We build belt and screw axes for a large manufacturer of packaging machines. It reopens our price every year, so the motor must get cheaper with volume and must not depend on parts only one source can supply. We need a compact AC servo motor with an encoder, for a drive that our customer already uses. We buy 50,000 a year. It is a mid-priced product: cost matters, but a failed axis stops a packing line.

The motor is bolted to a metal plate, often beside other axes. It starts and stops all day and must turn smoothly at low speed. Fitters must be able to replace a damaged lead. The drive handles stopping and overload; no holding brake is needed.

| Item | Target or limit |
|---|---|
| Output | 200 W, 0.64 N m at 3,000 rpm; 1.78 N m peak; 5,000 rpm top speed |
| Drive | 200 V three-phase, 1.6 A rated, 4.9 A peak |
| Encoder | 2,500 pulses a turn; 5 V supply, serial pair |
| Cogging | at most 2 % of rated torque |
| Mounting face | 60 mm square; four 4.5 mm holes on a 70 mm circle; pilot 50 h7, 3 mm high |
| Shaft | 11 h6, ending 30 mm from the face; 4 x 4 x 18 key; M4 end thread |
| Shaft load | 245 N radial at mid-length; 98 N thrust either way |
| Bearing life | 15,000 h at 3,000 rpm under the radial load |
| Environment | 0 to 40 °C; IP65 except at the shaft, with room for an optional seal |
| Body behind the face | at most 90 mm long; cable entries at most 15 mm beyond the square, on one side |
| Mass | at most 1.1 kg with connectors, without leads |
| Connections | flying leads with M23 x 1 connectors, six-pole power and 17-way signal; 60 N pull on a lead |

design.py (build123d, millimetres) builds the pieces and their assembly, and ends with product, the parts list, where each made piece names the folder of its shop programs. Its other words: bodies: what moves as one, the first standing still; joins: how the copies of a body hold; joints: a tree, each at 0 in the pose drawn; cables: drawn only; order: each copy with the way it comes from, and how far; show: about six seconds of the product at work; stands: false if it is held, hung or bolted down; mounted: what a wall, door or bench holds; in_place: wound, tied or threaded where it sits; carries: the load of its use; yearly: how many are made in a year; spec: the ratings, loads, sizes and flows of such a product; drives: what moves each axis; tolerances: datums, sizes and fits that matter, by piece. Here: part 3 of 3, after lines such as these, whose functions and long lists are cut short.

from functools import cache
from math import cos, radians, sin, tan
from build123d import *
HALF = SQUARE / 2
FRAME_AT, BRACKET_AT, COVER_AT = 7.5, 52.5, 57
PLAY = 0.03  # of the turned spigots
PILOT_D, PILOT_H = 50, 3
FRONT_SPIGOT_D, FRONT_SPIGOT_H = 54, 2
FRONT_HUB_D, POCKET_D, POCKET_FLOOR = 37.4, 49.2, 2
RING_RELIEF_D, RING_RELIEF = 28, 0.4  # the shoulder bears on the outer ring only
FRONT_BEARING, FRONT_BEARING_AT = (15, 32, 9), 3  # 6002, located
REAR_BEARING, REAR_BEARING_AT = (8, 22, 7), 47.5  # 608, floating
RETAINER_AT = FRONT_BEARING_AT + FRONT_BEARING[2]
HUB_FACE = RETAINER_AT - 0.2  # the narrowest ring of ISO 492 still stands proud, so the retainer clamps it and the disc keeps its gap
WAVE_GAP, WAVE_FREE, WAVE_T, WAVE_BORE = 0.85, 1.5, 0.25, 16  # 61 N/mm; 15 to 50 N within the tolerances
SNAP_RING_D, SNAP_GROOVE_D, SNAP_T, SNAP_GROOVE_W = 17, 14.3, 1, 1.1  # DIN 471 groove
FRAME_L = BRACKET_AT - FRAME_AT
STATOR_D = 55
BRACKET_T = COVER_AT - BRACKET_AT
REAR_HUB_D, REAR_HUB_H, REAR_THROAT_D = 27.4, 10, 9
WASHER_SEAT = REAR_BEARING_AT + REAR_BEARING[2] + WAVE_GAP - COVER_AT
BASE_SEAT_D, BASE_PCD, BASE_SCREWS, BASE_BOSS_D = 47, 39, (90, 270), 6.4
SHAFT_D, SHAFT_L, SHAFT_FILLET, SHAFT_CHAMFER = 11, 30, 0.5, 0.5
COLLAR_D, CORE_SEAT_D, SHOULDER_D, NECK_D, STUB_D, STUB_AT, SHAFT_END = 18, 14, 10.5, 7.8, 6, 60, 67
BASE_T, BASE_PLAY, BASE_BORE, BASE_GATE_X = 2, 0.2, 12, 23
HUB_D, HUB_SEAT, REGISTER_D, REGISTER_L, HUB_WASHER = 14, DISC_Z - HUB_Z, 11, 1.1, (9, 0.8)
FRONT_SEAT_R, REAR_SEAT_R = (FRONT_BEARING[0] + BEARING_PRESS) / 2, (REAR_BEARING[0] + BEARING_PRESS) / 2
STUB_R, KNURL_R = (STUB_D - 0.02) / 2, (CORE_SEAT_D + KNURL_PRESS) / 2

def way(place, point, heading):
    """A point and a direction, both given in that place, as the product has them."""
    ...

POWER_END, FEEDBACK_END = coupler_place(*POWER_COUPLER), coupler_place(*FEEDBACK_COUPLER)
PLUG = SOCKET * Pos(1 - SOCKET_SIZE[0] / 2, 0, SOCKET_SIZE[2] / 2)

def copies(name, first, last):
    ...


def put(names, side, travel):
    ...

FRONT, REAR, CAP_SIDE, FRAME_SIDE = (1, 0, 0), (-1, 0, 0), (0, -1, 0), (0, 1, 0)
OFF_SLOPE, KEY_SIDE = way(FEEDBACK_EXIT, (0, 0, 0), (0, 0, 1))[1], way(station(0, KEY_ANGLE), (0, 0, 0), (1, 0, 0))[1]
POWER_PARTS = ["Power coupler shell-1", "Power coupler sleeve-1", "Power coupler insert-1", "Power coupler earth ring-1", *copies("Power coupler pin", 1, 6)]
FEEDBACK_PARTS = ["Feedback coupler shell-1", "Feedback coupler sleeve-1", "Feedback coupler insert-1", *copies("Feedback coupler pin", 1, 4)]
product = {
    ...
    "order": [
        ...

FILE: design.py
        {"group": "encoder board", "steps": [
            {"put": ["Encoder board-1"]}, put("Photodetector-1", FRONT, 3), put("Detector mask-1", FRONT, 3), put("Encoder socket-1", REAR, 6)]},
        put("@encoder board", REAR, 10), put(copies("Tapping screw", 1, 3), REAR, 10), put("Cover O-ring-1", REAR, 25),
        {"group": "cover with its lead", "steps": [
            {"put": ["Encoder cover-1"]}, put("Feedback gasket-1", CAP_SIDE, 12),
            {"group": "feedback cap with its lead", "steps": [
                {"put": ["Feedback cap-1"]}, put("Grommet-2", -OFF_SLOPE, 14), {"put": ["Feedback lead-1"], "in_place": "threaded"},
                put("Strain relief ferrule-1", -OFF_SLOPE, 12)]},
            put("@feedback cap with its lead", CAP_SIDE, 12), put(copies("Sealing screw", 1, 2), OFF_SLOPE, 10)]},
        # The plug hangs out of the cover on its loop of cores, and is latched in the open before the cover goes on
        put("Encoder plug-1", way(PLUG, (0, 0, 0), (1, 0, 0))[1], 4),
        put("@cover with its lead", REAR, 25), put(copies("Cover screw, thread lock", 1, 4), REAR, 30),
        put(POWER_PARTS, way(POWER_END, (0, 0, 0), (0, 0, -1))[1], 30), put(FEEDBACK_PARTS, way(FEEDBACK_END, (0, 0, 0), (0, 0, -1))[1], 30),
        put("Key-1", KEY_SIDE, 6), put("Rating label-1", FRAME_SIDE, 3),
    ],
    "show": [{"move": {"shaft": 720}, "seconds": 2}, {"move": {"shaft": 630}, "seconds": 0.8}, {"move": {"shaft": 540}, "seconds": 0.8}, {"move": {"shaft": -360}, "seconds": 2.4}],
    "carries": [{"on": ["Shaft-1"], "newtons": 245}],
    "stands": False,
    "mounted": ["Front flange-1"],
    "tolerances": {
        "Front flange": {"general": "ISO 2768-mK", "datums": [[HALF - 2, 0, 0], [PILOT_D / 2, 0, -PILOT_H / 2]], "features": [
            {"at": [PILOT_D / 2, 0, -PILOT_H / 2], "size": "h7"},
            {"at": [FRONT_BEARING[1] / 2, 0, FRAME_AT], "size": "H7", "position": 0.04, "ra": 0.8},
            {"at": [RING_RELIEF_D / 2 + 1, 0, FRONT_BEARING_AT], "place": 0.03}, {"at": [FRONT_HUB_D / 2 - 1, 0, HUB_FACE], "place": 0.03},
            {"at": [HALF - 1.5, 0, FRAME_AT], "place": 0.03},
            {"at": [(FRONT_SPIGOT_D - PLAY) / 2, 0, FRAME_AT + 1], "size": "js7", "position": 0.04}]},
        "Frame": {"general": "ISO 2768-mK", "datums": [[HALF - 1, 0, 0], [FRONT_SPIGOT_D / 2, 0, FRONT_SPIGOT_H]], "features": [
            {"at": [FRONT_SPIGOT_D / 2, 0, FRONT_SPIGOT_H], "size": "H7"},
            {"at": [0, STATOR_D / 2, FRAME_L / 2], "size": "JS6", "position": 0.03}, {"at": [HALF - 1, 0, FRAME_L], "place": 0.05}]},
        "Rear bracket": {"general": "ISO 2768-mK", "datums": [[HALF - 1, 0, -BRACKET_T], [(STATOR_D - PLAY) / 2, 0, -BRACKET_T - 0.5]], "features": [
            {"at": [(STATOR_D - PLAY) / 2, 0, -BRACKET_T - 0.5], "size": "js7"},
            {"at": [REAR_BEARING[1] / 2 + 0.01, 0, -REAR_HUB_H / 2], "size": "JS7", "position": 0.03, "ra": 0.8},
            {"at": [WAVE_BORE / 2, 0, WASHER_SEAT], "place": 0.03}, {"at": [BASE_PCD / 2, 0, 0], "place": 0.03},
            {"at": [BASE_SEAT_D / 2, 0, BASE_T], "size": "H8", "position": 0.04}]},
        "Shaft": {"general": "ISO 2768-mK", "datums": [[COLLAR_D / 2 - 0.5, 0, RETAINER_AT], [FRONT_SEAT_R, 0, FRAME_AT]], "features": [
            {"at": [-SHAFT_D / 2, 0, -SHAFT_L / 2], "size": "h6", "position": 0.02, "ra": 0.8},
            {"at": [FRONT_SEAT_R, 0, FRAME_AT], "size": "js5", "ra": 0.4},
            {"at": [SNAP_GROOVE_D / 2 + 0.2, 0, FRONT_BEARING_AT - SNAP_GROOVE_W], "place": 0.03},
            {"at": [REAR_SEAT_R, 0, BRACKET_AT], "size": "js5", "position": 0.02, "ra": 0.4},
            {"at": [SHOULDER_D / 2 - 0.5, 0, REAR_BEARING_AT], "place": 0.03}, {"at": [NECK_D / 2 - 0.4, 0, STUB_AT], "place": 0.03},
            {"at": [STUB_R, 0, SHAFT_END - 3], "size": "js6", "position": 0.02, "ra": 0.8}]},
        "Encoder hub": {"general": "ISO 2768-fH", "datums": [[HUB_D / 2 - 2, 0, 0], [STUB_D / 2, 0, HUB_SEAT / 2]], "features": [
            {"at": [STUB_D / 2, 0, HUB_SEAT / 2], "size": "H7"}, {"at": [HUB_D / 2 - 0.5, 0, HUB_SEAT], "place": 0.03}]},
    },
    "spec": {
        "grams": 980,
        "volts": 200, "watts": 200, "rpm": 3000, "ambient": 40, "celsius": [0, 40],  # watts at the shaft
        "ip": 65,  # apart from the shaft's opening, whose oil seal is an option, and unmated couplers
        "mates": [["Front flange-1", "PCD 70"], ["Shaft-1", "M4"]],
        "loads": [{"on": "Shaft-1", "newtons": 245, "way": [0, 0, -1], "at": [SHAFT_L / 2, 0, HALF]},
                  {"on": "Shaft-1", "newtons": 98, "way": REAR, "at": [SHAFT_L, 0, HALF]}, {"joint": "shaft", "newton_metres": 1.78}],
    },
}
